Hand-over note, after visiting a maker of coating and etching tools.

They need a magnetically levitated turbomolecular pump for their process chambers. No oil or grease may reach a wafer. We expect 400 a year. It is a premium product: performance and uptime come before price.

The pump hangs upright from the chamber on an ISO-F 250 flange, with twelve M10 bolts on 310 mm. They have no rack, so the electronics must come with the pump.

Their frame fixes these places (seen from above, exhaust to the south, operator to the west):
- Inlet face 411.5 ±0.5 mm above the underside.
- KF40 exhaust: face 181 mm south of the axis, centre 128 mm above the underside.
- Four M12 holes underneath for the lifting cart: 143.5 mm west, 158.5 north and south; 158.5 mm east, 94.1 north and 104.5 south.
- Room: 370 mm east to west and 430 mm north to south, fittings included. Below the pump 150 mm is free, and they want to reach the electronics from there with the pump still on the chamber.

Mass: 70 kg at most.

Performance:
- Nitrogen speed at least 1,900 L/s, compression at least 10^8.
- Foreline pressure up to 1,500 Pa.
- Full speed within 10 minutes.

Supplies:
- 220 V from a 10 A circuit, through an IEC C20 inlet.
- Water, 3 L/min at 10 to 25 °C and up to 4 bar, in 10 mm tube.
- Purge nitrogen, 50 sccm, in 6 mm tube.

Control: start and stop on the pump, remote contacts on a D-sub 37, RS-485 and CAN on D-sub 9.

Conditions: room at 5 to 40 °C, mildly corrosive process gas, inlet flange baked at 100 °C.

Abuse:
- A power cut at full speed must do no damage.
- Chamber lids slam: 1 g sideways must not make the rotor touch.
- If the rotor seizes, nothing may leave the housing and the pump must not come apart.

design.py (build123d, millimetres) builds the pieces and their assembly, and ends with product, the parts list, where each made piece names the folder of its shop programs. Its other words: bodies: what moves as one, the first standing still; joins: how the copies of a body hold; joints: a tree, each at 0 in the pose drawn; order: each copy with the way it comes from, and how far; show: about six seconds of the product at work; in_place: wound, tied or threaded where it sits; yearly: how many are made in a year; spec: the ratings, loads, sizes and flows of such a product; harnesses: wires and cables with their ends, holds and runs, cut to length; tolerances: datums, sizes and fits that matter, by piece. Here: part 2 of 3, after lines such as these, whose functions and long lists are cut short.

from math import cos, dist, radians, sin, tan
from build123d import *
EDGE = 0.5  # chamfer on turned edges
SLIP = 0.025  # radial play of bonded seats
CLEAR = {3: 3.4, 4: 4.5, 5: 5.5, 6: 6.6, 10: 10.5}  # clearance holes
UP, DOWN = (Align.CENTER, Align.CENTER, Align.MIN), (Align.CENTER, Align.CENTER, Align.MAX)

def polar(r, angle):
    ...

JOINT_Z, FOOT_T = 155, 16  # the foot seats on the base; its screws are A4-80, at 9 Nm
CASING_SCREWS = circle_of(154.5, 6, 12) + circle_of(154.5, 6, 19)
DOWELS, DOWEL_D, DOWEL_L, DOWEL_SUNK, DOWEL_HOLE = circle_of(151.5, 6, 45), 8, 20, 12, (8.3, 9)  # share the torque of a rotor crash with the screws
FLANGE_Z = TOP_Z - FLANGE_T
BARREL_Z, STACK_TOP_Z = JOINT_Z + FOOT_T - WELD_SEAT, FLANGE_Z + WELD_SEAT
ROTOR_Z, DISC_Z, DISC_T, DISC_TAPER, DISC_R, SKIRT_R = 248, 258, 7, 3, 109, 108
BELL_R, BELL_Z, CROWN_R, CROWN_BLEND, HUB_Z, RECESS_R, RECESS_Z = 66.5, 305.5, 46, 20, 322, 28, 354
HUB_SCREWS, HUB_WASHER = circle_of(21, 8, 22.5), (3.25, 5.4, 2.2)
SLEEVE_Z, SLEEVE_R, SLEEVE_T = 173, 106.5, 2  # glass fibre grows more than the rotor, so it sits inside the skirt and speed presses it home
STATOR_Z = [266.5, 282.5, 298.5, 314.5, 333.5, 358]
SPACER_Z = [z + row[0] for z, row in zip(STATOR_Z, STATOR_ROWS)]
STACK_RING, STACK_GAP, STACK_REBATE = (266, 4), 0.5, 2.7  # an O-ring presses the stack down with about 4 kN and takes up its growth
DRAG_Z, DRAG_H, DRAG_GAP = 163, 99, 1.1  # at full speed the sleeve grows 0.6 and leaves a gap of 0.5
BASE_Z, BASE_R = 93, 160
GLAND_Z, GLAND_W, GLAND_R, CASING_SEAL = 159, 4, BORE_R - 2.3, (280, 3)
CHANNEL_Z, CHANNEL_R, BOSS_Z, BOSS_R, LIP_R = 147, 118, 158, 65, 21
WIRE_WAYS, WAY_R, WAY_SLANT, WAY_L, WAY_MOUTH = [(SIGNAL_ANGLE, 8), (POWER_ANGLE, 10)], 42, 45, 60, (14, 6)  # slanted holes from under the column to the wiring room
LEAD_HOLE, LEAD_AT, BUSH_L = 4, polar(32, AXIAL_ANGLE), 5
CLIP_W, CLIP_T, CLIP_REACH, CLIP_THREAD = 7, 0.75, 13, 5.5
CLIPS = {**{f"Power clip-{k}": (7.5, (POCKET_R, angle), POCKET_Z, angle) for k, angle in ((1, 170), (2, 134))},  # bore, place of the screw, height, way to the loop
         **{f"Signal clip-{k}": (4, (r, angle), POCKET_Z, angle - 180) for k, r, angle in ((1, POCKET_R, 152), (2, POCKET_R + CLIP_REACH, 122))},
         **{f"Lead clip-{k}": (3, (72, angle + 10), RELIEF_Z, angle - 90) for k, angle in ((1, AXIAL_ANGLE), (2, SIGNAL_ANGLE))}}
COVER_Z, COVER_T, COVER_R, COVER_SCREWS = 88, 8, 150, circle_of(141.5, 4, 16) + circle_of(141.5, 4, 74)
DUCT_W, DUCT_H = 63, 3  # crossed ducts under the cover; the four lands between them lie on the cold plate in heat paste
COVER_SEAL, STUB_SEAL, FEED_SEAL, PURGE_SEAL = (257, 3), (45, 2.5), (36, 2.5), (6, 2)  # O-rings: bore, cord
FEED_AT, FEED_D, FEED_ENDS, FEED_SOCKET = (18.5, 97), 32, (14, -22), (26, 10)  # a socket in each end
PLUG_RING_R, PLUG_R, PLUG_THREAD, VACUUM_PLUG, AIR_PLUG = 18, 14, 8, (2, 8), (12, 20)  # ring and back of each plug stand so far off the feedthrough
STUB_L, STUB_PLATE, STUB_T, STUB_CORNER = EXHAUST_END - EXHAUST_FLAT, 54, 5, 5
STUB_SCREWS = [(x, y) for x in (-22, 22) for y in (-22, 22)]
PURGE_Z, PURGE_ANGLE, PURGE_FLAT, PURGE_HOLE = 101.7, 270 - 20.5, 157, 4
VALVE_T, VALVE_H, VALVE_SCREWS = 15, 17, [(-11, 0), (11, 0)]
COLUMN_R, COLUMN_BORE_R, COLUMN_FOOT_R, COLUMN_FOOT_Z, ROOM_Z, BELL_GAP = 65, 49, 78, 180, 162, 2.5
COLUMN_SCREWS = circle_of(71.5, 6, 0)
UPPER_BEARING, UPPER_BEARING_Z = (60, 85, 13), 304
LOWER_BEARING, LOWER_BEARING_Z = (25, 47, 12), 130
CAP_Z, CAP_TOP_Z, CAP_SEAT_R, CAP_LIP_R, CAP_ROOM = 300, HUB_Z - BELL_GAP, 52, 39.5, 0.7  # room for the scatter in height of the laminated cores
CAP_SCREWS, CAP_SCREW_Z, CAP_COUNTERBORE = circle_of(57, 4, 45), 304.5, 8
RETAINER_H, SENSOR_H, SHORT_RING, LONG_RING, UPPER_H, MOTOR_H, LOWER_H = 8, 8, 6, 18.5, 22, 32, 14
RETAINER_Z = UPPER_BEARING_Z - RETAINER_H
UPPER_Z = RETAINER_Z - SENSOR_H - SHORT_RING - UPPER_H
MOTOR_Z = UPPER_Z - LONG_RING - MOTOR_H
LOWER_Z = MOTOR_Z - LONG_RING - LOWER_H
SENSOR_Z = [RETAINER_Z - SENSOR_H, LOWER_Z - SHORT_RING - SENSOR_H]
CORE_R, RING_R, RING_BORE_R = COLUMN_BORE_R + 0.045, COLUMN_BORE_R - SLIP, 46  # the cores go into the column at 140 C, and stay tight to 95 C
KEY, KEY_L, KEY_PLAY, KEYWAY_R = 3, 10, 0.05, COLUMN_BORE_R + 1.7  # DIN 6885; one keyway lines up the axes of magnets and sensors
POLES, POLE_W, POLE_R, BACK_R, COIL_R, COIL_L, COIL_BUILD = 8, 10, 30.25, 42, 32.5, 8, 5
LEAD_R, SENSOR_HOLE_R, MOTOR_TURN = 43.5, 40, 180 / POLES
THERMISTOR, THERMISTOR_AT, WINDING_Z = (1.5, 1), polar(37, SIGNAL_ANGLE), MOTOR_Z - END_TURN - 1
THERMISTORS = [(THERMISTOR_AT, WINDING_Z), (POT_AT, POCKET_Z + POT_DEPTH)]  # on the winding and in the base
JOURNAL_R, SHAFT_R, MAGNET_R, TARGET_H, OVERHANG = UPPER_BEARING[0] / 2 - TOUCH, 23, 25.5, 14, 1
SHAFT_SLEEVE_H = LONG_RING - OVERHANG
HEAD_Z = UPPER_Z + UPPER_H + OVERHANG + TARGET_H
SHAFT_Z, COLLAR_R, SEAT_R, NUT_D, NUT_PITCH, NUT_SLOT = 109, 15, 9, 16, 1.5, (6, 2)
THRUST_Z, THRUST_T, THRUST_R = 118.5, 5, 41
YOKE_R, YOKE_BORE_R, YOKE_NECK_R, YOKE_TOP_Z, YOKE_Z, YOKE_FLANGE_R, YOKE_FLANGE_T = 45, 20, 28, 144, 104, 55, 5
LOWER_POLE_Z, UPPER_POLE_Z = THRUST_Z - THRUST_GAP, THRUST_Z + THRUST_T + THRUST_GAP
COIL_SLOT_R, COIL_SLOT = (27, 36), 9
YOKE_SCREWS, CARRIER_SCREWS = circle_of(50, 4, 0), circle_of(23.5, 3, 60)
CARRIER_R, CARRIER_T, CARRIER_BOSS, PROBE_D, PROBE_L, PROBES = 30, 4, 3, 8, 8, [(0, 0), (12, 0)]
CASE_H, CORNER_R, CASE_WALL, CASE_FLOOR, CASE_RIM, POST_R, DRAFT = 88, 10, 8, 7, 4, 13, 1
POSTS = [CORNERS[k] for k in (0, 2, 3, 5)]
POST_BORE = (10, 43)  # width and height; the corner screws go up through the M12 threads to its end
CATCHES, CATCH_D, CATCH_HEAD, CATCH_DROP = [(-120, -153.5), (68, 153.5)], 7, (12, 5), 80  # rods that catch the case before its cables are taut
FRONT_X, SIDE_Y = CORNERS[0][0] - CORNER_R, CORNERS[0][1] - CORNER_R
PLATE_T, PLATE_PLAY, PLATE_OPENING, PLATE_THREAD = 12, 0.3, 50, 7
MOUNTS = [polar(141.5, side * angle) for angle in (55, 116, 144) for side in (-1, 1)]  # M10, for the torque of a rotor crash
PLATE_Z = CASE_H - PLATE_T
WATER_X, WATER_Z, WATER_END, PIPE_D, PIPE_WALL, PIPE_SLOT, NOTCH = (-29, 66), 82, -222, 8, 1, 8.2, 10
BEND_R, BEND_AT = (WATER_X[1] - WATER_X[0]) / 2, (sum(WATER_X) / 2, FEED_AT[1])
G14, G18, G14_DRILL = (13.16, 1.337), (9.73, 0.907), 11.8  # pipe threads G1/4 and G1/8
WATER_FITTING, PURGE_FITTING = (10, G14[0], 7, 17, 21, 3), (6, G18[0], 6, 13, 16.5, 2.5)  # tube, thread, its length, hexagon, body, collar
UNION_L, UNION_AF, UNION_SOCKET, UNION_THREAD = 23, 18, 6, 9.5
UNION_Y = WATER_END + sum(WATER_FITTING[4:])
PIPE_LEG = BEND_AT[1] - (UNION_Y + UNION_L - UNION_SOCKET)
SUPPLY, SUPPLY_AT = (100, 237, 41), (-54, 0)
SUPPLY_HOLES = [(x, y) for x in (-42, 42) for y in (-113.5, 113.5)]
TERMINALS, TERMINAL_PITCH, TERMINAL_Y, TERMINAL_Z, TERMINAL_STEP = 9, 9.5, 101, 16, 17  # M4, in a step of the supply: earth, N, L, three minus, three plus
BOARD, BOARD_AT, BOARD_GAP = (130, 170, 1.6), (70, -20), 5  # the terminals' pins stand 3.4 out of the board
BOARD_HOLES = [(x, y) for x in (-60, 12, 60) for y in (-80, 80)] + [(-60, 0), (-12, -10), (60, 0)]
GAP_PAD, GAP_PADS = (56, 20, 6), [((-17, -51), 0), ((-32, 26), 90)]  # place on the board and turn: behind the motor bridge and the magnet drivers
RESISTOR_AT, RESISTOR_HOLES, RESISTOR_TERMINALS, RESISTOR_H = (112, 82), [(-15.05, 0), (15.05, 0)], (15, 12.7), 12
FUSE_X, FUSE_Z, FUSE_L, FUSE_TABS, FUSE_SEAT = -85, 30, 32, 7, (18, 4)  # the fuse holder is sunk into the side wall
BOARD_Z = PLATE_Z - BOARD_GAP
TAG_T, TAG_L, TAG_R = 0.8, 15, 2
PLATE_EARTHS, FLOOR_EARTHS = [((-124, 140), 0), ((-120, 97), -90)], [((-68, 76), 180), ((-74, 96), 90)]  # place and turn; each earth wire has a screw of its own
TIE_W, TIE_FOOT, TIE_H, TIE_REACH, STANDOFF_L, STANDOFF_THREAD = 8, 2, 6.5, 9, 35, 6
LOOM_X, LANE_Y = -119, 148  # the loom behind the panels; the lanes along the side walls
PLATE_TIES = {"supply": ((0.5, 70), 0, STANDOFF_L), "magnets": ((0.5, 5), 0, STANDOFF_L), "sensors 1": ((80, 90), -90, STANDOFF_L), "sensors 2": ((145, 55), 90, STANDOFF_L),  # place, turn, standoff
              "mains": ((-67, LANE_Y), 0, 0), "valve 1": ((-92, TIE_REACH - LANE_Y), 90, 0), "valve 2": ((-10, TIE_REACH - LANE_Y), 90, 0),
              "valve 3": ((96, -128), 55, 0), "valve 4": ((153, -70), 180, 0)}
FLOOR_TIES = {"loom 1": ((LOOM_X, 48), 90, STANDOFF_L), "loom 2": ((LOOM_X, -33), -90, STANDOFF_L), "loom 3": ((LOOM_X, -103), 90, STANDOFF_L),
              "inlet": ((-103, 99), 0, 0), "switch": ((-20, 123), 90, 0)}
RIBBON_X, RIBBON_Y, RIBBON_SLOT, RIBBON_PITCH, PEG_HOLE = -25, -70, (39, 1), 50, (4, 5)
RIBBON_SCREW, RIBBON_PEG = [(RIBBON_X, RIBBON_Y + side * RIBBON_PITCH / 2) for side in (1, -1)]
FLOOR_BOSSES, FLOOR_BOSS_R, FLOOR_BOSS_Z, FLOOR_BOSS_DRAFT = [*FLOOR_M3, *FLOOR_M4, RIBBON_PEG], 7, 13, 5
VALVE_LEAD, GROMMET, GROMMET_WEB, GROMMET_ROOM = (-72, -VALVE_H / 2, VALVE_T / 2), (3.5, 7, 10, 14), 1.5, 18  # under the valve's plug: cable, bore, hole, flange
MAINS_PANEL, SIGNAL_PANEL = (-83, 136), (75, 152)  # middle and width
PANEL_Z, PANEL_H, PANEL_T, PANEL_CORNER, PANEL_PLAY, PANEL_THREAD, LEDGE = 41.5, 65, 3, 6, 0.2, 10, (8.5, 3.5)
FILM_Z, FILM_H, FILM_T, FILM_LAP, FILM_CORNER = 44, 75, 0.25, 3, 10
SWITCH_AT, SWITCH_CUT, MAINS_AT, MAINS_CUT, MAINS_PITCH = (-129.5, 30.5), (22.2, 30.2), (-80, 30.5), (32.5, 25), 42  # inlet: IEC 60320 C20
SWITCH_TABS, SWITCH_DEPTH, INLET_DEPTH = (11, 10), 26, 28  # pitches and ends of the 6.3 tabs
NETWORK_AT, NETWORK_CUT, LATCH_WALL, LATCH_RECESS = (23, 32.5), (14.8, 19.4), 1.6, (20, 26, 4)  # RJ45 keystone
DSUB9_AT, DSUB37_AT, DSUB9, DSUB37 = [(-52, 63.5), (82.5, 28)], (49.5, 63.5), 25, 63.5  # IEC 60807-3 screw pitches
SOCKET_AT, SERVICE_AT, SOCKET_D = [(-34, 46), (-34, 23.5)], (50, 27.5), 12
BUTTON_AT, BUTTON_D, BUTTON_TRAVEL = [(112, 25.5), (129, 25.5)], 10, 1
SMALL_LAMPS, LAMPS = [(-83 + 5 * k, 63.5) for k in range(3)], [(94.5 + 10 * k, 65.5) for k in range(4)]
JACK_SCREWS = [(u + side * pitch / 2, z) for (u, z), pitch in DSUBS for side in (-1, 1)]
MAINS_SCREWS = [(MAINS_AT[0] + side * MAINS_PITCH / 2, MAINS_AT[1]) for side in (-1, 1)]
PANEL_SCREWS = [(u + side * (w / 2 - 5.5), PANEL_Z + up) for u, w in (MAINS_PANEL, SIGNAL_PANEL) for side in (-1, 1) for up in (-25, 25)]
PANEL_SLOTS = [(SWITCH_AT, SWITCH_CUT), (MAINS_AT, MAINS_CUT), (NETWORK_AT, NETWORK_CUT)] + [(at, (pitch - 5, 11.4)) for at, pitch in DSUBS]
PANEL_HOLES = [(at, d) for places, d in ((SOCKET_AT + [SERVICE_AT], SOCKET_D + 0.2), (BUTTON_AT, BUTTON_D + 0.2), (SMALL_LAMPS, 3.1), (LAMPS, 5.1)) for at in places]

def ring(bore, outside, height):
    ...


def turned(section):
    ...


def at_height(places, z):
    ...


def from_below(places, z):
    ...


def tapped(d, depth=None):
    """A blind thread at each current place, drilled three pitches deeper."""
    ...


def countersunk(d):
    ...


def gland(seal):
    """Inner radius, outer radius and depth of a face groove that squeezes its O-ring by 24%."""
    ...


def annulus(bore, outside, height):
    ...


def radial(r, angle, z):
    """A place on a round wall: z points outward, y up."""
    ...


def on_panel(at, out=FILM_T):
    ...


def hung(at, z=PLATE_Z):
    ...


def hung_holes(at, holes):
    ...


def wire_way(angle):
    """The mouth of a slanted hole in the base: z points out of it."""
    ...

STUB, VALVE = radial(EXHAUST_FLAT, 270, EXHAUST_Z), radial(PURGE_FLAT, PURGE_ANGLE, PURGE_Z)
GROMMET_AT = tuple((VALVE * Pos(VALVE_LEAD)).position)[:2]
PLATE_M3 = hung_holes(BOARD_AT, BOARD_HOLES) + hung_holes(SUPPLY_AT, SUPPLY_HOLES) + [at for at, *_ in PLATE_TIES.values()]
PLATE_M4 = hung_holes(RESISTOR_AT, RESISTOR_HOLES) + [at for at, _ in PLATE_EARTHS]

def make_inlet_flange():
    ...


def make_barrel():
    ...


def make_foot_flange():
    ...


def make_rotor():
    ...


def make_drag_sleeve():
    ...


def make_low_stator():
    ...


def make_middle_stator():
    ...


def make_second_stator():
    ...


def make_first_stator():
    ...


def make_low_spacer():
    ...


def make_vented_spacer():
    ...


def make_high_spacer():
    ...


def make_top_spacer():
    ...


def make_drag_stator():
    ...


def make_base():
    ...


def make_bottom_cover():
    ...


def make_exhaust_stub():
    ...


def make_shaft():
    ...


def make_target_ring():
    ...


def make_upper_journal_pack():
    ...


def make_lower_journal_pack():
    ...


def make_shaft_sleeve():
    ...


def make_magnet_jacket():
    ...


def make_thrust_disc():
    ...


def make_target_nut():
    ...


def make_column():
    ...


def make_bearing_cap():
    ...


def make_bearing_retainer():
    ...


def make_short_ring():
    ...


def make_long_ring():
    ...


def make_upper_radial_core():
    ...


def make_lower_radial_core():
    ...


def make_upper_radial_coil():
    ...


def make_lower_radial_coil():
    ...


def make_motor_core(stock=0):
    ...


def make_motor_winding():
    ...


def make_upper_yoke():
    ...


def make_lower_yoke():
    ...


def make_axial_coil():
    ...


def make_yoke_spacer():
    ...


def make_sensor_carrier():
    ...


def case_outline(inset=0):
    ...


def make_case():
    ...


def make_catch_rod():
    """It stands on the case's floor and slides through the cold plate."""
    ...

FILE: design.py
def pipe_path():
    with BuildLine() as path:
        Line((-BEND_R, -PIPE_LEG), (-BEND_R, 0))
        ThreePointArc((-BEND_R, 0), (0, BEND_R), (BEND_R, 0))
        Line((BEND_R, 0), (BEND_R, -PIPE_LEG))
    return path.wire()


def make_cold_plate():
    with BuildPart() as bed:  # of the water pipe
        with BuildSketch(Plane.XZ.offset(PIPE_LEG)), Locations((-BEND_R, 0)):
            SlotCenterToCenter(2 * (WATER_Z - PLATE_Z), PIPE_SLOT, rotation=90)
        sweep(path=pipe_path())
    with BuildPart() as plate:
        extrude(case_outline(CASE_RIM + PLATE_PLAY), PLATE_T)
        with Locations(BEND_AT):
            add(bed.part, mode=Mode.SUBTRACT)
        with Locations(FEED_AT):
            Hole(PLATE_OPENING / 2)
        with Locations(*CATCHES):
            Hole(CATCH_D / 2 + 0.5)
        with from_below(POSTS, 0):
            tapped(5)
        with Locations(*MOUNTS):
            Hole(CLEAR[10] / 2)
        with from_below(PLATE_M3, 0):
            tapped(3)
        with from_below(PLATE_M4, 0):
            tapped(4, PLATE_THREAD)
        with from_below([GROMMET_AT], 0):
            CounterBoreHole(GROMMET[2] / 2, GROMMET_ROOM / 2, PLATE_T - GROMMET_WEB)
    return plate.part


def make_water_pipe():
    with BuildPart() as pipe:
        with BuildSketch(Plane.XZ.offset(PIPE_LEG)), Locations((-BEND_R, 0)):
            Circle(PIPE_D / 2)
            Circle(PIPE_D / 2 - PIPE_WALL, mode=Mode.SUBTRACT)
        sweep(path=pipe_path())
    return pipe.part


def make_water_union():
    with BuildPart() as union:
        with BuildSketch():
            RegularPolygon(UNION_AF / 2, 6, major_radius=False)
        extrude(amount=UNION_L)
        Hole(PIPE_D / 2 - PIPE_WALL)
        Hole(PIPE_D / 2 + 0.05, UNION_SOCKET)
        with Locations((0, 0, UNION_L)):  # G1/4
            Hole(G14[0] / 2, UNION_THREAD)
            Hole(G14_DRILL / 2, UNION_THREAD + 4)
    return union.part


def on_this(panel, at):
    return abs(at[0] - panel[0]) < panel[1] / 2


def cut_outs(panel, more=0):
    """The openings of one panel, about its middle."""
    with BuildSketch() as openings, Locations((-panel[0], -PANEL_Z)):
        for at, size in PANEL_SLOTS + PANEL_HOLES:
            if on_this(panel, at):
                with Locations(at):
                    Rectangle(size[0], size[1] + more) if isinstance(size, tuple) else Circle(size / 2)
    return openings.sketch


def panel_places(panel, places):
    return [(u - panel[0], z - PANEL_Z) for u, z in places if on_this(panel, (u, z))]


def front_panel(panel):
    with BuildPart() as plate:
        with BuildSketch():
            RectangleRounded(panel[1], PANEL_H, PANEL_CORNER)
            add(cut_outs(panel), mode=Mode.SUBTRACT)
        extrude(amount=PANEL_T)
        with Locations(*panel_places(panel, JACK_SCREWS + MAINS_SCREWS)):
            Hole(3 / 2)
        with at_height(panel_places(panel, PANEL_SCREWS), PANEL_T):
            countersunk(3)
    return plate.part


def overlay(panel):
    """Self-adhesive film that covers the panel's screws and seam."""
    with BuildPart() as film:
        with BuildSketch():
            with Locations((0, FILM_Z - PANEL_Z)):
                RectangleRounded(panel[1] + 2 * FILM_LAP, FILM_H, FILM_CORNER)
            add(cut_outs(panel, more=1.4), mode=Mode.SUBTRACT)
            with Locations(*panel_places(panel, JACK_SCREWS + MAINS_SCREWS)):
                Circle(CLEAR[3] / 2, mode=Mode.SUBTRACT)
        extrude(amount=FILM_T)
    return film.part


def make_mains_panel():
    return front_panel(MAINS_PANEL)


def make_signal_panel():
    with BuildPart() as plate:
        add(front_panel(SIGNAL_PANEL))
        with BuildSketch(), Locations(*panel_places(SIGNAL_PANEL, [NETWORK_AT])):
            RectangleRounded(*LATCH_RECESS)
        extrude(amount=PANEL_T + FILM_T - LATCH_WALL, mode=Mode.SUBTRACT)
    return plate.part


def make_mains_overlay():
    return overlay(MAINS_PANEL)


def make_signal_overlay():
    return overlay(SIGNAL_PANEL)


def make_drive_board():
    with BuildPart() as board:
        Box(*BOARD, align=UP)
        with Locations(*BOARD_HOLES):
            Hole(3.2 / 2)
    return board.part


# ---- Bought parts
def cap_screw(d, length):
    """ISO 4762"""
    head, key = {3: (5.5, 2.5), 4: (7, 3), 5: (8.5, 4), 6: (10, 5), 10: (16, 8)}[d]
    with BuildPart() as screw:
        add(turned([(0, -length), (d / 2, -length, d / 10), (d / 2, 0), (head / 2, 0, 0), (head / 2, d, d / 10), (0, d)]))
        with BuildSketch(Plane.XY.offset(d)):
            RegularPolygon(key / 2, 6, major_radius=False)
        extrude(amount=-0.55 * d, mode=Mode.SUBTRACT)
    return screw.part


def flush_screw(d, length):
    """ISO 10642"""
    with BuildPart() as screw:
        add(turned([(0, -length), (d / 2, -length, d / 10), (d / 2, -0.62 * d), (1.12 * d, 0), (0, 0)]))
        with BuildSketch():
            RegularPolygon((d + 1) / 4, 6, major_radius=False)
        extrude(amount=-0.5 * d, mode=Mode.SUBTRACT)
    return screw.part


def make_dowel():
    """ISO 2338"""
    return turned([(0, 0), (DOWEL_D / 2, 0, 0.8), (DOWEL_D / 2, DOWEL_L, 0.8), (0, DOWEL_L)])


def o_ring(bore, cord):
    return Torus((bore + cord) / 2, cord / 2)


def bearing(bore, outside, width):
    return turned(ring(bore / 2, outside / 2, width))


def hexagon(flats, height, bore=0):
    with BuildPart() as nut:
        with BuildSketch():
            RegularPolygon(flats / 2, 6, major_radius=False)
        extrude(amount=height)
        if bore:
            Hole(bore / 2)
    return nut.part


def make_radial_sensor():
    with BuildPart() as sensor:
        add(annulus(POLE_R + 0.1, RING_R, SENSOR_H))
        with Locations((COLUMN_BORE_R, 0)):  # lug for the keyway
            Box(KEY, KEY - KEY_PLAY, SENSOR_H, align=UP)
        for angle, d in WIRE_WAYS:
            with Locations(polar(SENSOR_HOLE_R, angle)):
                Hole(d / 2)
    return sensor.part


def make_feedthrough():
    """Jam-nut receptacle: its flange and O-ring lie on the vacuum side."""
    with BuildPart() as body:
        Cylinder(24, 5, align=UP)
        with Locations((0, 0, FEED_ENDS[0])):
            Cylinder(FEED_D / 2, FEED_ENDS[0] - FEED_ENDS[1], align=DOWN)
        with Locations(*[(0, 0, z) for z in FEED_ENDS]):
            Hole(FEED_SOCKET[0] / 2, FEED_SOCKET[1])
        add(annulus(*gland(FEED_SEAL)), mode=Mode.SUBTRACT)
    return body.part


def round_plug(ring_end, back):
    """Its keyed insert enters the feedthrough, and the coupling ring screws on. Both are drawn as one, without the contacts"""
    nose_r, nose = FEED_SOCKET[0] / 2 - 0.1, EDGE - FEED_SOCKET[1]
    return turned([(0, nose), (nose_r, nose, 1), (nose_r, 0), (FEED_D / 2, 0), (FEED_D / 2, -PLUG_THREAD), (PLUG_RING_R, -PLUG_THREAD), (PLUG_RING_R, ring_end),
                   (PLUG_R, ring_end), (PLUG_R, back), (0, back)])


def push_in_body(tube, thread, length, flats, height, collar):
    with BuildPart() as body:
        add(turned([(0.375 * tube, -length), (thread / 2, -length, 0.7), (thread / 2, 0), (flats / 2 - 0.2, 0, 0), (flats / 2 - 0.2, height), (tube / 2 + 1, height, 0),
                    (tube / 2 + 1, height - 4, 0), (tube / 2 + 1.4, height - 4), (tube / 2 + 1.4, height - 7), (tube / 2, height - 7, 0), (tube / 2, collar), (0.375 * tube, collar, 0)]))
        add(hexagon(flats, 5.5, tube + 1))
    return body.part


def push_in_collar(tube, thread, length, flats, height, collar):
    return turned([(tube / 2, height - 6, 0), (tube / 2 + 0.8, height - 6), (tube / 2 + 1.35, height - 4), (tube / 2 + 1, height - 4), (tube / 2 + 1, height + 1),
                   (flats / 2, height + 1), (flats / 2, height + collar), (tube / 2, height + collar)])


def make_purge_valve():
    with BuildPart() as valve:
        for start, end, less in ((15, -20, 0), (-20, -62, 1), (-62, -95, 0)):  # body, coil, plug
            with Locations(((start + end) / 2, 0, VALVE_T / 2)):
                Box(start - end, VALVE_H - less, VALVE_T - less)
        Hole(PURGE_HOLE / 2)
        Hole(*gland(PURGE_SEAL)[1:])
        with Locations((0, 0, VALVE_T)):
            Hole(G18[0] / 2, 8)
        with Locations(*VALVE_SCREWS):
            Hole(CLEAR[3] / 2)
    return valve.part


def terminal_screw():
    """Part of its unit, drawn as it stands over a lug."""
    return turned([(0, 0), (2, 0, 0), (2, 1), (3.5, 1, 0), (3.5, 3.5), (0, 3.5)])


def make_power_supply():
    length = SUPPLY[1] - 22
    with BuildPart() as supply:
        Box(*SUPPLY[:2], 4, align=UP)
        Box(SUPPLY[0], length, TERMINAL_Z, align=UP)
        with Locations((0, TERMINAL_STEP / 2)):
            Box(SUPPLY[0], length - TERMINAL_STEP, SUPPLY[2], align=UP)
        with Locations((0, -TERMINAL_Y, TERMINAL_Z)):
            with GridLocations(TERMINAL_PITCH, 0, TERMINALS + 1, 1):  # barriers
                Box(1, 12, 7, align=UP)
            with GridLocations(TERMINAL_PITCH, 0, TERMINALS, 1):
                add(terminal_screw())
        with Locations(*SUPPLY_HOLES):
            Hole(CLEAR[3] / 2)
    return supply.part


def make_brake_resistor():
    """SOT-227"""
    with BuildPart() as resistor:
        Box(38, 25, 2, align=UP)
        Box(31.5, 25, 9.5, align=UP)
        with GridLocations(*RESISTOR_TERMINALS, 2, 2):
            Cylinder(3.5, RESISTOR_H, align=UP)
            add(lifted(RESISTOR_H) * terminal_screw())
        with at_height(RESISTOR_HOLES, RESISTOR_H):
            CounterBoreHole(4.2 / 2, 4.1, 10)
    return resistor.part


def p_clip(bore):
    """The screw is at the origin; the bundle runs along y."""
    with BuildPart() as clip:
        with BuildSketch(Plane.XZ), Locations((CLIP_REACH, 0)):
            Rectangle(CLIP_REACH + CLIP_W / 2, 2 * CLIP_T, align=(Align.MAX, Align.MIN))
            with Locations((0, bore / 2 + CLIP_T)):
                Circle(bore / 2 + CLIP_T)
                Circle(bore / 2, mode=Mode.SUBTRACT)
        extrude(amount=CLIP_W / 2, both=True)
        Hole(3.2 / 2)
    return clip.part


def make_tie_mount():
    """The screw is at the origin; a tie passes under the bridge either way."""
    with BuildPart() as mount:
        with BuildSketch():
            SlotCenterPoint((TIE_REACH / 2, 0), (0, 0), TIE_W)
        extrude(amount=TIE_FOOT)
        with Locations((TIE_REACH, 0)):
            Box(TIE_W, TIE_W, TIE_H, align=UP)
        with Locations((TIE_REACH, 0, TIE_H - 1.5)), PolarLocations(0, 2, 0, 180):
            Box(TIE_W, 4, 2.5, align=DOWN, mode=Mode.SUBTRACT)
        Hole(3.2 / 2)
    return mount.part


def make_ribbon_clamp():
    """The ribbon runs along x, under a hinged bar that is drawn shut"""
    with BuildPart() as clamp:
        with BuildSketch():
            SlotCenterToCenter(RIBBON_PITCH, TIE_W, rotation=90)
        extrude(amount=TIE_FOOT)
        with Locations((0, 0, TIE_FOOT)):
            Box(TIE_W, RIBBON_SLOT[0] + 2 * TIE_FOOT, RIBBON_SLOT[1] + TIE_FOOT, align=UP)
            Box(TIE_W, *RIBBON_SLOT, align=UP, mode=Mode.SUBTRACT)
        with Locations((0, RIBBON_PITCH / 2)):
            Hole(3.2 / 2)
        add(Pos(0, -RIBBON_PITCH / 2) * turned([(0, 1 - PEG_HOLE[1]), (PEG_HOLE[0] / 2 - 0.1, 1 - PEG_HOLE[1], 1), (PEG_HOLE[0] / 2 - 0.1, 0, 0), (0, 0)]))
    return clamp.part


def make_standoff():
    with BuildPart() as standoff:
        add(hexagon(5.5, STANDOFF_L))
        Cylinder(3 / 2, STANDOFF_THREAD, align=DOWN)
        with Locations((0, 0, STANDOFF_L)):
            tapped(3)
    return standoff.part


def make_grommet():
    """Its skin is pierced for the cable."""
    cable, bore, hole, flange = [d / 2 for d in GROMMET]
    return turned([(bore, -GROMMET_WEB - 2), (flange, -GROMMET_WEB - 2, 1), (flange, -GROMMET_WEB, 0), (hole, -GROMMET_WEB), (hole, 0), (flange, 0, 0), (flange, 2, 1),
                   (cable, 2, 0), (cable, 1.2, 0), (bore, 1.2)])


def make_fuse_holder():
    with BuildPart() as holder:
        Cylinder(7.5, FUSE_SEAT[1], align=UP)
        Cylinder(SOCKET_D / 2, FUSE_L - 6, align=DOWN)
        with GridLocations(FUSE_TABS, 0, 2, 1):
            Box(0.5, 4.8, FUSE_L, align=DOWN)
        with Locations((0, 0, FUSE_SEAT[1])):  # slot of the cap
            Box(9, 1.2, 3, mode=Mode.SUBTRACT)
    return holder.part


def make_earth_tag():
    with BuildPart() as tag:
        with BuildSketch(), Locations((4, 0)):
            SlotOverall(16, 8)
        extrude(amount=TAG_T)
        with Locations((TAG_L - 4, 0, TAG_R)):  # crimp barrel
            Cylinder(TAG_R - 0.1, 8, rotation=(0, 90, 0))
        Hole(4.3 / 2)
    return tag.part


def make_switch_housing():
    (wide, high), grip = SWITCH_CUT, PANEL_T + FILM_T + 0.2
    with BuildPart() as housing:
        with BuildSketch():
            RectangleRounded(25, 32, 1)
        extrude(amount=2.2)
        Box(wide - 0.3, high - 0.3, 17, align=DOWN)
        with BuildSketch(Plane.YZ):  # snap wedges
            Polygon((high / 2 - 0.2, -grip), (high / 2 - 0.2, -11), (high / 2 + 0.6, -grip), align=None)
            mirror(about=Plane.YZ)
        extrude(amount=5, both=True)
        Box(wide - 1.7, high - 2.3, 11, mode=Mode.SUBTRACT)
        with Locations((0, 0, 1.1)):
            Cylinder(0.65, wide - 0.8, rotation=(0, 90, 0), mode=Mode.SUBTRACT)
        with Locations((0, 0, -17)), GridLocations(*SWITCH_TABS, 2, 2):
            Box(6.3, 0.8, SWITCH_DEPTH - 17, align=DOWN)
    return housing.part


def make_switch_rocker():
    with BuildPart() as rocker:
        with BuildSketch(Plane.YZ):
            Polygon((0, 1.4), (-13.3, 3.3), (-13.5, -2), (13.5, -2), (13.3, 3.3), align=None)
        extrude(amount=SWITCH_CUT[0] / 2 - 1, both=True)
        Cylinder(0.6, SWITCH_CUT[0] - 0.9, rotation=(0, 90, 0))
    return rocker.part


INLET_PINS = [(6.5, 4), (-6.5, 4), (0, -4)]  # live, neutral, earth, as IEC 60320 has them


def make_mains_inlet():
    with BuildPart() as inlet:
        with BuildSketch():
            RectangleRounded(54, 30, 4)
        extrude(amount=3)
        Box(MAINS_CUT[0] - 0.4, MAINS_CUT[1] - 0.4, 20, align=DOWN)
        with BuildSketch(Plane.XY.offset(3)):
            RectangleRounded(29, 21, 3)
        extrude(amount=-20, mode=Mode.SUBTRACT)
        with at_height(INLET_PINS, -1):
            Box(5, 2, 19, align=DOWN)
        with at_height(INLET_PINS, -20):  # tabs
            Box(6.3, 0.8, INLET_DEPTH - 20, align=DOWN)
        with Locations((0, 0, 3)), GridLocations(MAINS_PITCH, 0, 2, 1):
            countersunk(3)
    return inlet.part


def d_sub(pitch):
    with BuildPart() as socket:
        with BuildSketch():
            RectangleRounded(pitch + 6, 12.5, 1.5)
        extrude(amount=1)
        Box(pitch - 5.7, 10.7, 10, align=DOWN)
        with BuildSketch() as shell:
            Trapezoid(pitch - 7.5, 8, 80, rotation=180)
            fillet(shell.vertices(), 2)
        extrude(amount=6)
        with BuildSketch(Plane.XY.offset(6)):
            add(offset(shell.sketch, -0.6, mode=Mode.PRIVATE))
        extrude(amount=-4, mode=Mode.SUBTRACT)
        with GridLocations(pitch, 0, 2, 1):
            Hole(3.2 / 2)
    return socket.part


def make_jack_screw():
    with BuildPart() as screw:
        add(hexagon(5, 5, 2.3))
        Cylinder(3 / 2, 6, align=DOWN)
    return screw.part


def make_network_socket():
    with BuildPart() as socket:
        Box(17, 24, 2, align=UP)
        Box(NETWORK_CUT[0] - 0.2, NETWORK_CUT[1] - 0.2, 20, align=DOWN)
        with BuildSketch(Plane.YZ):  # latches
            Polygon((9, -LATCH_WALL - 0.2), (9, -10), (10.3, -LATCH_WALL - 0.2), align=None)
            mirror(about=Plane.YZ)
        extrude(amount=4, both=True)
        Box(11.8, 7, 28, mode=Mode.SUBTRACT)
        with Locations((0, 4)):
            Box(6, 5, 28, mode=Mode.SUBTRACT)
    return socket.part


def bezel(thread, head, proud, mouth, floor):
    """A round socket or button body, held by a nut behind the panel."""
    return turned([(0, -14), (thread / 2, -14), (thread / 2, 0), (head / 2, 0, 0), (head / 2, 1.5), (mouth / 2 + 1, 1.5), (mouth / 2 + 1, proud, 0), (mouth / 2, proud, 0),
                   (mouth / 2, floor), (0, floor)])


def lamp(d):
    with BuildPart() as led:
        Cylinder(d / 2, 1.72 * d, align=UP)
        fillet(led.edges().sort_by(Axis.Z)[-1], 0.48 * d)
        Cylinder(d / 2 + 0.4, 1, align=UP)
        Box(3, 0.5, 4, align=DOWN)
    return led.part


# ---- Assembly
def lifted(z, turn=0):
    return Location((0, 0, z), (0, 0, turn))


def pole_places(z, height):
    return [radial(COIL_R, 360 * k / POLES, z + height / 2) for k in range(POLES)]


WATER = [Location((x, UNION_Y, WATER_Z), (90, 0, 0)) for x in WATER_X]
FUSE = Location((FUSE_X, -SIDE_Y - FUSE_SEAT[1], FUSE_Z), (-90, 0, 0))
FUSE_WALL = CASE_WALL - FUSE_SEAT[1] - (FUSE_Z - 7.5 - CASE_FLOOR) * tan(radians(DRAFT))
EARTHS = [hung(at) * lifted(0, turn) for at, turn in PLATE_EARTHS] + [Pos(at) * lifted(FLOOR_BOSS_Z, turn) for at, turn in FLOOR_EARTHS]
TIES = {**{name: hung(at) * lifted(high, turn) for name, (at, turn, high) in PLATE_TIES.items()},
        **{name: Pos(at) * lifted(FLOOR_BOSS_Z + high, turn) for name, (at, turn, high) in FLOOR_TIES.items()}}
STANDOFFS = [TIES[name] * lifted(-high, 30) for name, (_, _, high) in (PLATE_TIES | FLOOR_TIES).items() if high]
CLIP_PLACES = {name: hung(polar(*at), z) * lifted(0, -way) for name, (_, at, z, way) in CLIPS.items()}
COVER_TOP_Z = COVER_Z + COVER_T
VACUUM_SIDE, AIR_SIDE = Pos(*FEED_AT, COVER_TOP_Z + FEED_ENDS[0]), hung(FEED_AT, COVER_TOP_Z + FEED_ENDS[1])
SEATED = 0.26  # of its cord, an O-ring's middle lies below the face that it seals on

if __name__ == "__main__":
    target_ring, shaft_sleeve, long_ring, low_spacer = make_target_ring(), make_shaft_sleeve(), make_long_ring(), make_low_spacer()
    low_stator, middle_stator, second_stator, first_stator = make_low_stator(), make_middle_stator(), make_second_stator(), make_first_stator()
    upper_coil, lower_coil, axial_coil = make_upper_radial_coil(), make_lower_radial_coil(), make_axial_coil()
    m3x10, m4x12, m6x30, m6x45, flush_m3, flush_m4 = cap_screw(3, 10), cap_screw(4, 12), cap_screw(6, 30), cap_screw(6, 45), flush_screw(3, 8), flush_screw(4, 16)
    m3x8, standoff, tie_mount = cap_screw(3, 8), make_standoff(), make_tie_mount()
    clips = [CLIP_PLACES[name] * p_clip(bore) for name, (bore, *_) in CLIPS.items()]
    assembly = Compound(children=[
        lifted(BASE_Z) * make_base(),  # Base-1
        lifted(CHANNEL_Z) * make_column(),  # Column-1
        *[Pos(*at, COLUMN_FOOT_Z) * m6x45 for at in COLUMN_SCREWS],  # Column screw
        lifted(CAP_Z) * make_bearing_cap(),  # Bearing cap-1
        *[Pos(*at, CAP_SCREW_Z) * m4x12 for at in CAP_SCREWS],  # Cap screw
        lifted(UPPER_BEARING_Z) * bearing(*UPPER_BEARING),  # Upper touchdown bearing-1
        lifted(RETAINER_Z) * make_bearing_retainer(),  # Bearing retainer-1
        *[lifted(z) * make_radial_sensor() for z in SENSOR_Z],  # Radial sensor
        lifted(UPPER_Z + UPPER_H) * make_short_ring(),  # Short ring-1
        *[lifted(z - LONG_RING) * long_ring for z in (UPPER_Z, MOTOR_Z)],  # Long ring
        lifted(UPPER_Z) * make_upper_radial_core(),  # Upper radial core-1
        *[place * upper_coil for place in pole_places(UPPER_Z, UPPER_H)],  # Upper radial coil
        lifted(MOTOR_Z, MOTOR_TURN) * make_motor_core(),  # Motor core-1
        lifted(MOTOR_Z, MOTOR_TURN) * make_motor_winding(),  # Motor winding-1
        *[hung(*place) * Cylinder(*THERMISTOR, align=UP) for place in THERMISTORS],  # Thermistor
        *[Pos(COLUMN_BORE_R, 0, z) * Box(KEY, KEY, KEY_L) for z in (UPPER_Z + UPPER_H / 2, LOWER_Z + LOWER_H / 2)],  # Core key
        lifted(LOWER_Z) * make_lower_radial_core(),  # Lower radial core-1
        *[place * lower_coil for place in pole_places(LOWER_Z, LOWER_H)],  # Lower radial coil
        lifted(SHAFT_Z) * make_shaft(),  # Shaft-1
        *[lifted(z - TARGET_H) * target_ring for z in (HEAD_Z, LOWER_Z - OVERHANG)],  # Target ring
        lifted(UPPER_Z - OVERHANG) * make_upper_journal_pack(),  # Upper journal pack-1
        *[lifted(z) * shaft_sleeve for z in (MOTOR_Z + MOTOR_H, MOTOR_Z - SHAFT_SLEEVE_H)],  # Shaft sleeve
        lifted(MOTOR_Z) * annulus(SHAFT_R + SLIP, MAGNET_R, MOTOR_H),  # Motor magnet-1
        lifted(MOTOR_Z) * make_magnet_jacket(),  # Magnet jacket-1
        lifted(LOWER_Z - OVERHANG) * make_lower_journal_pack(),  # Lower journal pack-1

        *[lifted(LOWER_BEARING_Z + k * LOWER_BEARING[2]) * bearing(*LOWER_BEARING) for k in (0, 1)],  # Lower touchdown bearing
        lifted(UPPER_POLE_Z) * make_upper_yoke(),  # Upper yoke-1
        *[lifted(z) * axial_coil for z in (UPPER_POLE_Z + EDGE, LOWER_POLE_Z - COIL_SLOT)],  # Axial coil
        *[Pos(*LEAD_AT, z) * annulus(LEAD_HOLE / 2 - 0.5, LEAD_HOLE / 2 - SLIP, BUSH_L) for z in (YOKE_TOP_Z - BUSH_L, YOKE_Z)],  # Lead bush
        lifted(THRUST_Z) * make_thrust_disc(),  # Thrust disc-1
        lifted(SHAFT_Z) * make_target_nut(),  # Target nut-1
        lifted(LOWER_POLE_Z) * make_yoke_spacer(),  # Yoke spacer-1
        lifted(YOKE_Z) * make_lower_yoke(),  # Lower yoke-1
        *[hung(at, YOKE_Z) * m4x12 for at in YOKE_SCREWS],  # Yoke screw
        lifted(YOKE_Z - CARRIER_T) * make_sensor_carrier(),  # Sensor carrier-1
        Pos(*PROBES[0], YOKE_Z - CARRIER_T) * Cylinder(PROBE_D / 2, PROBE_L, align=UP),  # Axial sensor-1
        Pos(*PROBES[1], YOKE_Z - CARRIER_T) * Cylinder(PROBE_D / 2, PROBE_L, align=UP),  # Speed sensor-1
        *[hung(at, YOKE_Z - CARRIER_T) * flush_m3 for at in CARRIER_SCREWS],  # Carrier screw
        lifted(COVER_TOP_Z + SEATED * COVER_SEAL[1]) * o_ring(*COVER_SEAL),  # Cover O-ring-1
        lifted(COVER_Z) * make_bottom_cover(),  # Bottom cover-1
        *[hung(at, COVER_Z) * flush_m4 for at in COVER_SCREWS],  # Cover screw
        Pos(*FEED_AT, COVER_TOP_Z) * make_feedthrough(),  # Feedthrough-1
        Pos(*FEED_AT, COVER_TOP_Z + SEATED * FEED_SEAL[1]) * o_ring(*FEED_SEAL),  # Feedthrough O-ring-1
        hung(FEED_AT, COVER_Z + DUCT_H) * hexagon(38, 5, FEED_D),  # Feedthrough nut-1
        VACUUM_SIDE * round_plug(*VACUUM_PLUG),  # Vacuum plug-1
        AIR_SIDE * round_plug(*AIR_PLUG),  # Controller plug-1
        *clips[:2],  # Power clip
        *clips[2:4],  # Signal clip
        *clips[4:],  # Lead clip
        *[place * lifted(2 * CLIP_T) * cap_screw(3, 6) for place in CLIP_PLACES.values()],  # Clip screw
        STUB * make_exhaust_stub(),  # Exhaust stub-1
        STUB * lifted(-SEATED * STUB_SEAL[1]) * o_ring(*STUB_SEAL),  # Exhaust O-ring-1
        *[STUB * Pos(*at, STUB_T) * m4x12 for at in STUB_SCREWS],  # Stub screw
        VALVE * make_purge_valve(),  # Purge valve-1
        VALVE * lifted(SEATED * PURGE_SEAL[1]) * o_ring(*PURGE_SEAL),  # Purge O-ring-1
        *[VALVE * Pos(*at, VALVE_T) * cap_screw(3, 20) for at in VALVE_SCREWS],  # Valve screw
        VALVE * lifted(VALVE_T, 30) * push_in_body(*PURGE_FITTING),  # Purge fitting-1
        VALVE * lifted(VALVE_T) * push_in_collar(*PURGE_FITTING),  # Purge collar-1
        lifted(DRAG_Z) * make_drag_stator(),  # Drag stator-1
        lifted(ROTOR_Z) * make_rotor(),  # Rotor-1
        lifted(SLEEVE_Z) * make_drag_sleeve(),  # Drag sleeve-1
        *[Pos(*at, RECESS_Z) * annulus(*HUB_WASHER) for at in HUB_SCREWS],  # Hub washer
        *[Pos(*at, RECESS_Z + HUB_WASHER[2]) * m6x45 for at in HUB_SCREWS],  # Hub screw
        *[lifted(z, turn) * low_stator for z in STATOR_Z[:2] for turn in (0, 180)],  # Low stator
        *[lifted(z, turn) * middle_stator for z in STATOR_Z[2:4] for turn in (0, 180)],  # Middle stator
        *[lifted(STATOR_Z[4], turn) * second_stator for turn in (0, 180)],  # Second stator
        *[lifted(STATOR_Z[5], turn) * first_stator for turn in (0, 180)],  # First stator
        *[lifted(z) * low_spacer for z in SPACER_Z[:3]],  # Low spacer
        lifted(SPACER_Z[3]) * make_vented_spacer(),  # Vented spacer-1
        lifted(SPACER_Z[4]) * make_high_spacer(),  # High spacer-1
        lifted(SPACER_Z[5]) * make_top_spacer(),  # Top spacer-1
        lifted(GLAND_Z + GLAND_W / 2) * o_ring(*CASING_SEAL),  # Casing O-ring-1
        lifted(STACK_TOP_Z - (STACK_GAP + STACK_REBATE) / 2) * o_ring(*STACK_RING),  # Stack O-ring-1
        *[Pos(*at, JOINT_Z - DOWEL_SUNK) * make_dowel() for at in DOWELS],  # Casing dowel
        lifted(JOINT_Z) * make_foot_flange(),  # Foot flange-1
        lifted(BARREL_Z) * make_barrel(),  # Barrel-1
        lifted(FLANGE_Z) * make_inlet_flange(),  # Inlet flange-1
        *[Pos(*at, JOINT_Z + FOOT_T) * m6x30 for at in CASING_SCREWS],  # Casing screw
        lifted(PLATE_Z) * make_cold_plate(),  # Cold plate-1
        *[hung(at) * cap_screw(10, 35) for at in MOUNTS],  # Mounting screw
        Pos(*BEND_AT, WATER_Z) * make_water_pipe(),  # Water pipe-1
        *[place * lifted(-UNION_L) * make_water_union() for place in WATER],  # Water union
        *[place * push_in_body(*WATER_FITTING) for place in WATER],  # Water fitting
        *[place * push_in_collar(*WATER_FITTING) for place in WATER],  # Water collar
        hung(SUPPLY_AT) * make_power_supply(),  # Power supply-1
        *[hung(BOARD_AT, BOARD_Z) * Pos(at) * lifted(0, turn) * Box(*GAP_PAD, align=DOWN) for at, turn in GAP_PADS],  # Thermal pad
        *[hung(at) * annulus(1.6, 3, BOARD_GAP) for at in hung_holes(BOARD_AT, BOARD_HOLES)],  # Board spacer
        hung(BOARD_AT, BOARD_Z) * make_drive_board(),  # Drive board-1
        *[hung(at, BOARD_Z - BOARD[2]) * cap_screw(3, 12) for at in hung_holes(BOARD_AT, BOARD_HOLES)],  # Board screw
        hung(RESISTOR_AT) * make_brake_resistor(),  # Brake resistor-1
        FUSE * make_fuse_holder(),  # Fuse holder-1
        FUSE * lifted(-FUSE_WALL - 3) * hexagon(15, 3, SOCKET_D),  # Fuse nut-1
        *[hung(at, PLATE_Z - 4) * m3x10 for at in hung_holes(SUPPLY_AT, SUPPLY_HOLES)],  # Unit screw
        *[hung(at, PLATE_Z - 2) * cap_screw(4, 8) for at in hung_holes(RESISTOR_AT, RESISTOR_HOLES)],  # Plate screw
        Pos(*GROMMET_AT, CASE_H) * make_grommet(),  # Grommet-1
        *[place * standoff for place in STANDOFFS],  # Standoff
        *[place * tie_mount for place in TIES.values()],  # Tie mount
        *[place * lifted(TIE_FOOT) * m3x8 for place in TIES.values()],  # Tie screw
        Pos(RIBBON_X, RIBBON_Y, FLOOR_BOSS_Z) * make_ribbon_clamp(),  # Ribbon clamp-1
        Pos(*RIBBON_SCREW, FLOOR_BOSS_Z + TIE_FOOT) * m3x8,  # Ribbon screw-1
        *[place * make_earth_tag() for place in EARTHS],  # Earth tag
        *[place * lifted(TAG_T) * cap_screw(4, 6) for place in EARTHS],  # Earth screw
        Location() * make_case(),  # Case-1
        *[hung(at, POST_BORE[1]) * cap_screw(5, 40) for at in POSTS],  # Corner screw
        *[Pos(*at, CASE_FLOOR) * make_catch_rod() for at in CATCHES],  # Catch rod
        *[hung(at, 0) * flush_m4 for at in CATCHES],  # Catch screw
        on_panel((MAINS_PANEL[0], PANEL_Z), -PANEL_T) * make_mains_panel(),  # Mains panel-1
        on_panel((SIGNAL_PANEL[0], PANEL_Z), -PANEL_T) * make_signal_panel(),  # Signal panel-1
        *[on_panel(at, 0) * flush_m3 for at in PANEL_SCREWS],  # Panel screw
        on_panel((MAINS_PANEL[0], PANEL_Z), 0) * make_mains_overlay(),  # Mains overlay-1
        on_panel((SIGNAL_PANEL[0], PANEL_Z), 0) * make_signal_overlay(),  # Signal overlay-1
        on_panel(SWITCH_AT) * make_switch_housing(),  # Mains switch-1
        on_panel(SWITCH_AT, FILM_T + 1.1) * Rot(8, 0, 0) * make_switch_rocker(),  # Switch rocker-1
        on_panel(MAINS_AT) * make_mains_inlet(),  # Mains inlet-1
        *[on_panel(at, FILM_T + 3) * flush_m3 for at in MAINS_SCREWS],  # Inlet screw
        *[on_panel(at) * d_sub(DSUB9) for at in DSUB9_AT],  # Serial socket
        on_panel(DSUB37_AT) * d_sub(DSUB37),  # Remote socket-1
        *[on_panel(at, FILM_T + 1) * make_jack_screw() for at in JACK_SCREWS],  # Jack screw
        on_panel(NETWORK_AT) * make_network_socket(),  # Bus socket-1
        *[on_panel(at) * bezel(SOCKET_D, 19, 9, 11, 1) for at in SOCKET_AT],  # Accessory socket
        on_panel(SERVICE_AT) * bezel(SOCKET_D, 15, 5, 8, -3),  # Service socket-1
        *[on_panel(at, -PANEL_T - 3) * hexagon(15, 3, SOCKET_D) for at in SOCKET_AT + [SERVICE_AT]],  # Socket nut
        *[on_panel(at) * bezel(BUTTON_D, 12, 2, 8, -4) for at in BUTTON_AT],  # Button body
        *[on_panel(at, FILM_T - 4 + BUTTON_TRAVEL) * Cylinder(3.95, 6.5, align=UP) for at in BUTTON_AT],  # Button
        *[on_panel(at, -PANEL_T - 2) * hexagon(12, 2, BUTTON_D) for at in BUTTON_AT],  # Button nut
        *[on_panel(at, -PANEL_T - 1) * lamp(3) for at in SMALL_LAMPS],  # Bus lamp
        *[on_panel(at, -PANEL_T - 1) * lamp(5) for at in LAMPS[:3]],  # Status lamp
        on_panel(LAMPS[3], -PANEL_T - 1) * lamp(5),  # Fault lamp-1
    ])


# ---- Product
def made(material, finish, *names):
    return {name: {"folder": name.lower().replace(" ", "_"), "material": material, "finish": finish} for name in names}


def unit(name, material, finish, grams, **more):
    return {"bought": name, "material": material, "finish": finish, "grams": grams, **more}


def screws(size, *names):
    return {name: {"bought": size, "material": "stainless steel 316", "finish": "stainless steel"} for name in names}


def seal(bore, cord):
    return {"bought": f"ORING {bore:g}x{cord:g}", "material": "rubber FKM"}


def thread(male, d, pitch, start, end):
    return [{"male": male, "d": d, "pitch": pitch, "from": [0, 0, start], "to": [0, 0, end]}]


def held(z, seat, *sizes):
    """Close sizes of a round piece that stands at z, from its seat and its first fit: (radius, height, ISO fit or plus and minus)."""
    features = [{"at": [0, r, height - z], **({"size": band} if isinstance(band, str) else {"place": band})} for r, height, band in sizes]
    return {"general": "ISO 2768-fH", "datums": [[0, seat[0], seat[1] - z], features[0]["at"]], "features": features}


def copies(name, count):
    return [f"{name}-{k + 1}" for k in range(count)]


def put(way, travel, *steps):
    return [{"put": step if isinstance(step, list) else [step], "from": list(way), "travel": travel} for step in steps]


def group(name, first, *steps):
    return [{"group": name, "steps": [{"put": [first]}] + [step for some in steps for step in some]}]


def onto_poles(name):
    return [{"put": [coil], "from": [*polar(-1, 360 * k / POLES), 0], "travel": 30} for k, coil in enumerate(copies(name, POLES))]


def behind(at, depth, right=0, up=0):
    return FRONT_X - FILM_T + depth, -at[0] - right, at[1] + up


ABOVE, BENEATH, FRONT, BACK, SIDE, PURGE_WAY = (0, 0, 1), (0, 0, -1), (-1, 0, 0), (1, 0, 0), (0, -1, 0), (*polar(1, PURGE_ANGLE), 0)
ON_SHAFT = ["Target ring-1", "Upper journal pack-1", "Shaft sleeve-1", "Shaft sleeve-2", "Lower journal pack-1", "Target ring-2"]
CORES = ["Upper radial core-1", "Lower radial core-1", "Motor core-1"]
IN_COLUMN = ["Bearing retainer-1", *copies("Radial sensor", 2), "Short ring-1", *copies("Long ring", 2)]
HALVES = copies("Low stator", 4) + copies("Middle stator", 4) + copies("Second stator", 2) + copies("First stator", 2)
SPACERS = copies("Low spacer", 3) + ["Vented spacer-1", "High spacer-1", "Top spacer-1"]
HOLDERS = [("Earth tag", len(PLATE_EARTHS), EARTHS), ("Earth screw", len(PLATE_EARTHS), EARTHS), ("Standoff", sum(high > 0 for *_, high in PLATE_TIES.values()), STANDOFFS),
           ("Tie mount", len(PLATE_TIES), TIES), ("Tie screw", len(PLATE_TIES), TIES)]  # the first so many hang under the cold plate
ON_PLATE, ON_FLOOR = {name: copies(name, first) for name, first, _ in HOLDERS}, {name: copies(name, len(places))[first:] for name, first, places in HOLDERS}
WATER_NAME, PURGE_NAME = "push-in water fitting G1/4 for 10 mm tube, with seal", "push-in gas fitting G1/8 for 6 mm tube, with seal"
SWITCH_NAME, BUTTON_NAME = "snap-in mains rocker switch 25 x 32, lit, 2-pole, 16 A, 230 V", "panel push button 10 mm, momentary, 1 A"


# ---- Wiring. In a run, a number is the free length to the next hold or end, and a point is where the fitter leads it
LEFT = (0, 1, 0)
PHASES, MOTOR_AMPS, SUPPLY_AMPS, BRAKE_AMPS, MAINS_AMPS, SENSOR_AMPS, VALVE_AMPS = dict(U="brown", V="black", W="grey"), 16, 20.8, 8.5, 4.2, 0.1, 0.17
MAGNET_NETS = [f"MAG_{leg}" for leg in "X1A X1B Y1A Y1B X2A X2B Y2A Y2B ZA ZB COM1 COM2".split()]  # J4, and pins 1 to 12 of the feedthrough
MAGNET_AMPS = [0.9] * 4 + [1] * 4 + [1.7] * 2 + [2.5] * 2
MAGNET_POLES = [(1, 2), (5, 6), (3, 4), (7, 0)]  # of XA, XB, YA and YB
SENSOR_NETS = "TAP_X1 TAP_Y1 TAP_X2 TAP_Y2 TAP_Z GND EXC_A EXC_B +3V3 SPEED GND WINDING_TEMP GND BASE_TEMP".split()  # J5, and pins 13 to 26; J5.6 takes the screen
VALVE_NETS = {15: "+12V_AUX", 16: "VALVE"}  # J5
LIVE, NEUTRAL, EARTH = [f"AWG16 600 V {colour}" for colour in ("brown", "blue", "green-yellow")]
RING_LEAD_R, CARRIER_Z, SENSOR_CABLE = (BACK_R + RING_BORE_R) / 2, YOKE_Z - CARRIER_T, 5.5
POST_Z, LOOM_Z, RIBBON_Z = PLATE_Z - STANDOFF_L - TIE_H - SENSOR_CABLE / 2, FLOOR_BOSS_Z + STANDOFF_L + TIE_H + 2, FLOOR_BOSS_Z + TIE_FOOT + RIBBON_SLOT[1] / 2
VALVE_PLUG, MAINS_PLUG = (144, -40, PLATE_Z - TIE_H - GROMMET[0] / 2), (-22, LANE_Y, PLATE_Z - TIE_H - 3)


def spot(r, angle, z):
    return *polar(r, angle), z


def heading(angle, outward, onward, up=0):
    """A direction at this angle round the axis; onward is anticlockwise."""
    return Vector(outward, onward, up).rotate(Axis.Z, angle).normalized()


def past_motor(angle):
    return [spot(LEAD_R, angle, z) for z in (MOTOR_Z + MOTOR_H, MOTOR_Z, WINDING_Z + 3)]


def through_base(angle):
    return [(wire_way(angle) * Pos(0, 0, -depth)).position for depth in (15, 52)]


def end(copy, by, at, out, **more):
    return {"on": copy, "by": by, "at": at, "out": out, **more}


def terminals(copy, by, pins, out, row):
    return end(copy, by, sum(map(Vector, pins.values()), Vector()) / len(pins), out, row=row, pins=pins)


def on_feedthrough(plug, side, size, **more):
    return end("Feedthrough-1", "M23 29", (side * Pos(0, 0, size[1])).position, side.z_axis.direction, drawn=plug, amps=20, keyed="mirrored insert", **more)


def on_board(ref, **more):
    return {"board": "Drive board-1", "ref": ref, **more}


def on_supply(**ways):
    pins = {pin: (SUPPLY_AT[0] + TERMINAL_PITCH * (way - TERMINALS // 2), TERMINAL_Y, PLATE_Z - TERMINAL_Z) for pin, way in ways.items()}
    return terminals("Power supply-1", "ring M4", pins, LEFT, BENEATH)


def on_inlet(**tabs):
    return terminals("Mains inlet-1", "spade 6.3", {pin: behind(MAINS_AT, INLET_DEPTH, *INLET_PINS[k]) for pin, k in tabs.items()}, BACK, SIDE)


def on_switch(up, **tabs):
    pins = {pin: behind(SWITCH_AT, SWITCH_DEPTH, right * SWITCH_TABS[0] / 2, up * SWITCH_TABS[1] / 2) for pin, right in tabs.items()}
    return terminals("Mains switch-1", "spade 6.3", pins, BACK, SIDE)


def on_fuse(side):
    return end("Fuse holder-1", "spade 4.8", (FUSE * Pos(0, 0, -FUSE_L)).position + (side * FUSE_TABS / 2, 0), SIDE, row=ABOVE)


def earthed(k):
    place = EARTHS[k - 1]
    return end(f"Earth screw-{k}", "ring M4", (place * Pos(TAG_L, 0, TAG_R)).position, place.x_axis.direction, drawn=f"Earth tag-{k}")


def node(at, along, **more):
    """A breakout; or a splice, the end of a jacket, or a hold."""
    return {"at": at, "along": along, **more}


def ribbon_end(at, along, row, pins):
    return node(at, along, by="strip", row=row, pins={str(pin): Vector(at) + Vector(row) * 1.27 * (pin - (max(pins) + 1) / 2) for pin in pins})


def glued(copy, at, along, after):
    return node(at, along, by="glue", on=copy, after=after)


def clipped(copy):
    place, bore = CLIP_PLACES[copy], CLIPS[copy][0]
    return node((place * Pos(CLIP_REACH, 0, bore / 2 + CLIP_T)).position, place.y_axis.direction, by=copy)


def tied(name, d, along=None):
    place = TIES[name]
    return node((place * Pos(TIE_REACH, 0, TIE_H + d / 2)).position, along or place.y_axis.direction, tie=f"Tie mount-{list(TIES).index(name) + 1}")


def covered(cover, *via):
    return {"via": via, "cover": cover}


def rainbow(pin):
    return "black brown red orange yellow green blue violet grey white".split()[pin % 10]


def cable_core(pin, net, amps):
    return [net, str(pin), str(pin), rainbow(pin), amps]


def magnet_wires(pin, start, finish, common, gauge):
    amps = MAGNET_AMPS[pin - 1]
    return [[MAGNET_NETS[pin - 1], start, f"plug.{pin}", f"AWG{gauge} PTFE {rainbow(pin)}", amps], [f"MAG_COM{common}", finish, f"returns.{common}", f"AWG{gauge} PTFE pink", amps]]


def sensor_wire(pin, start, finish=None):
    return [SENSOR_NETS[pin - 1], start, finish or f"plug.{pin + 12}", f"AWG26 PTFE {rainbow(pin)}", SENSOR_AMPS]
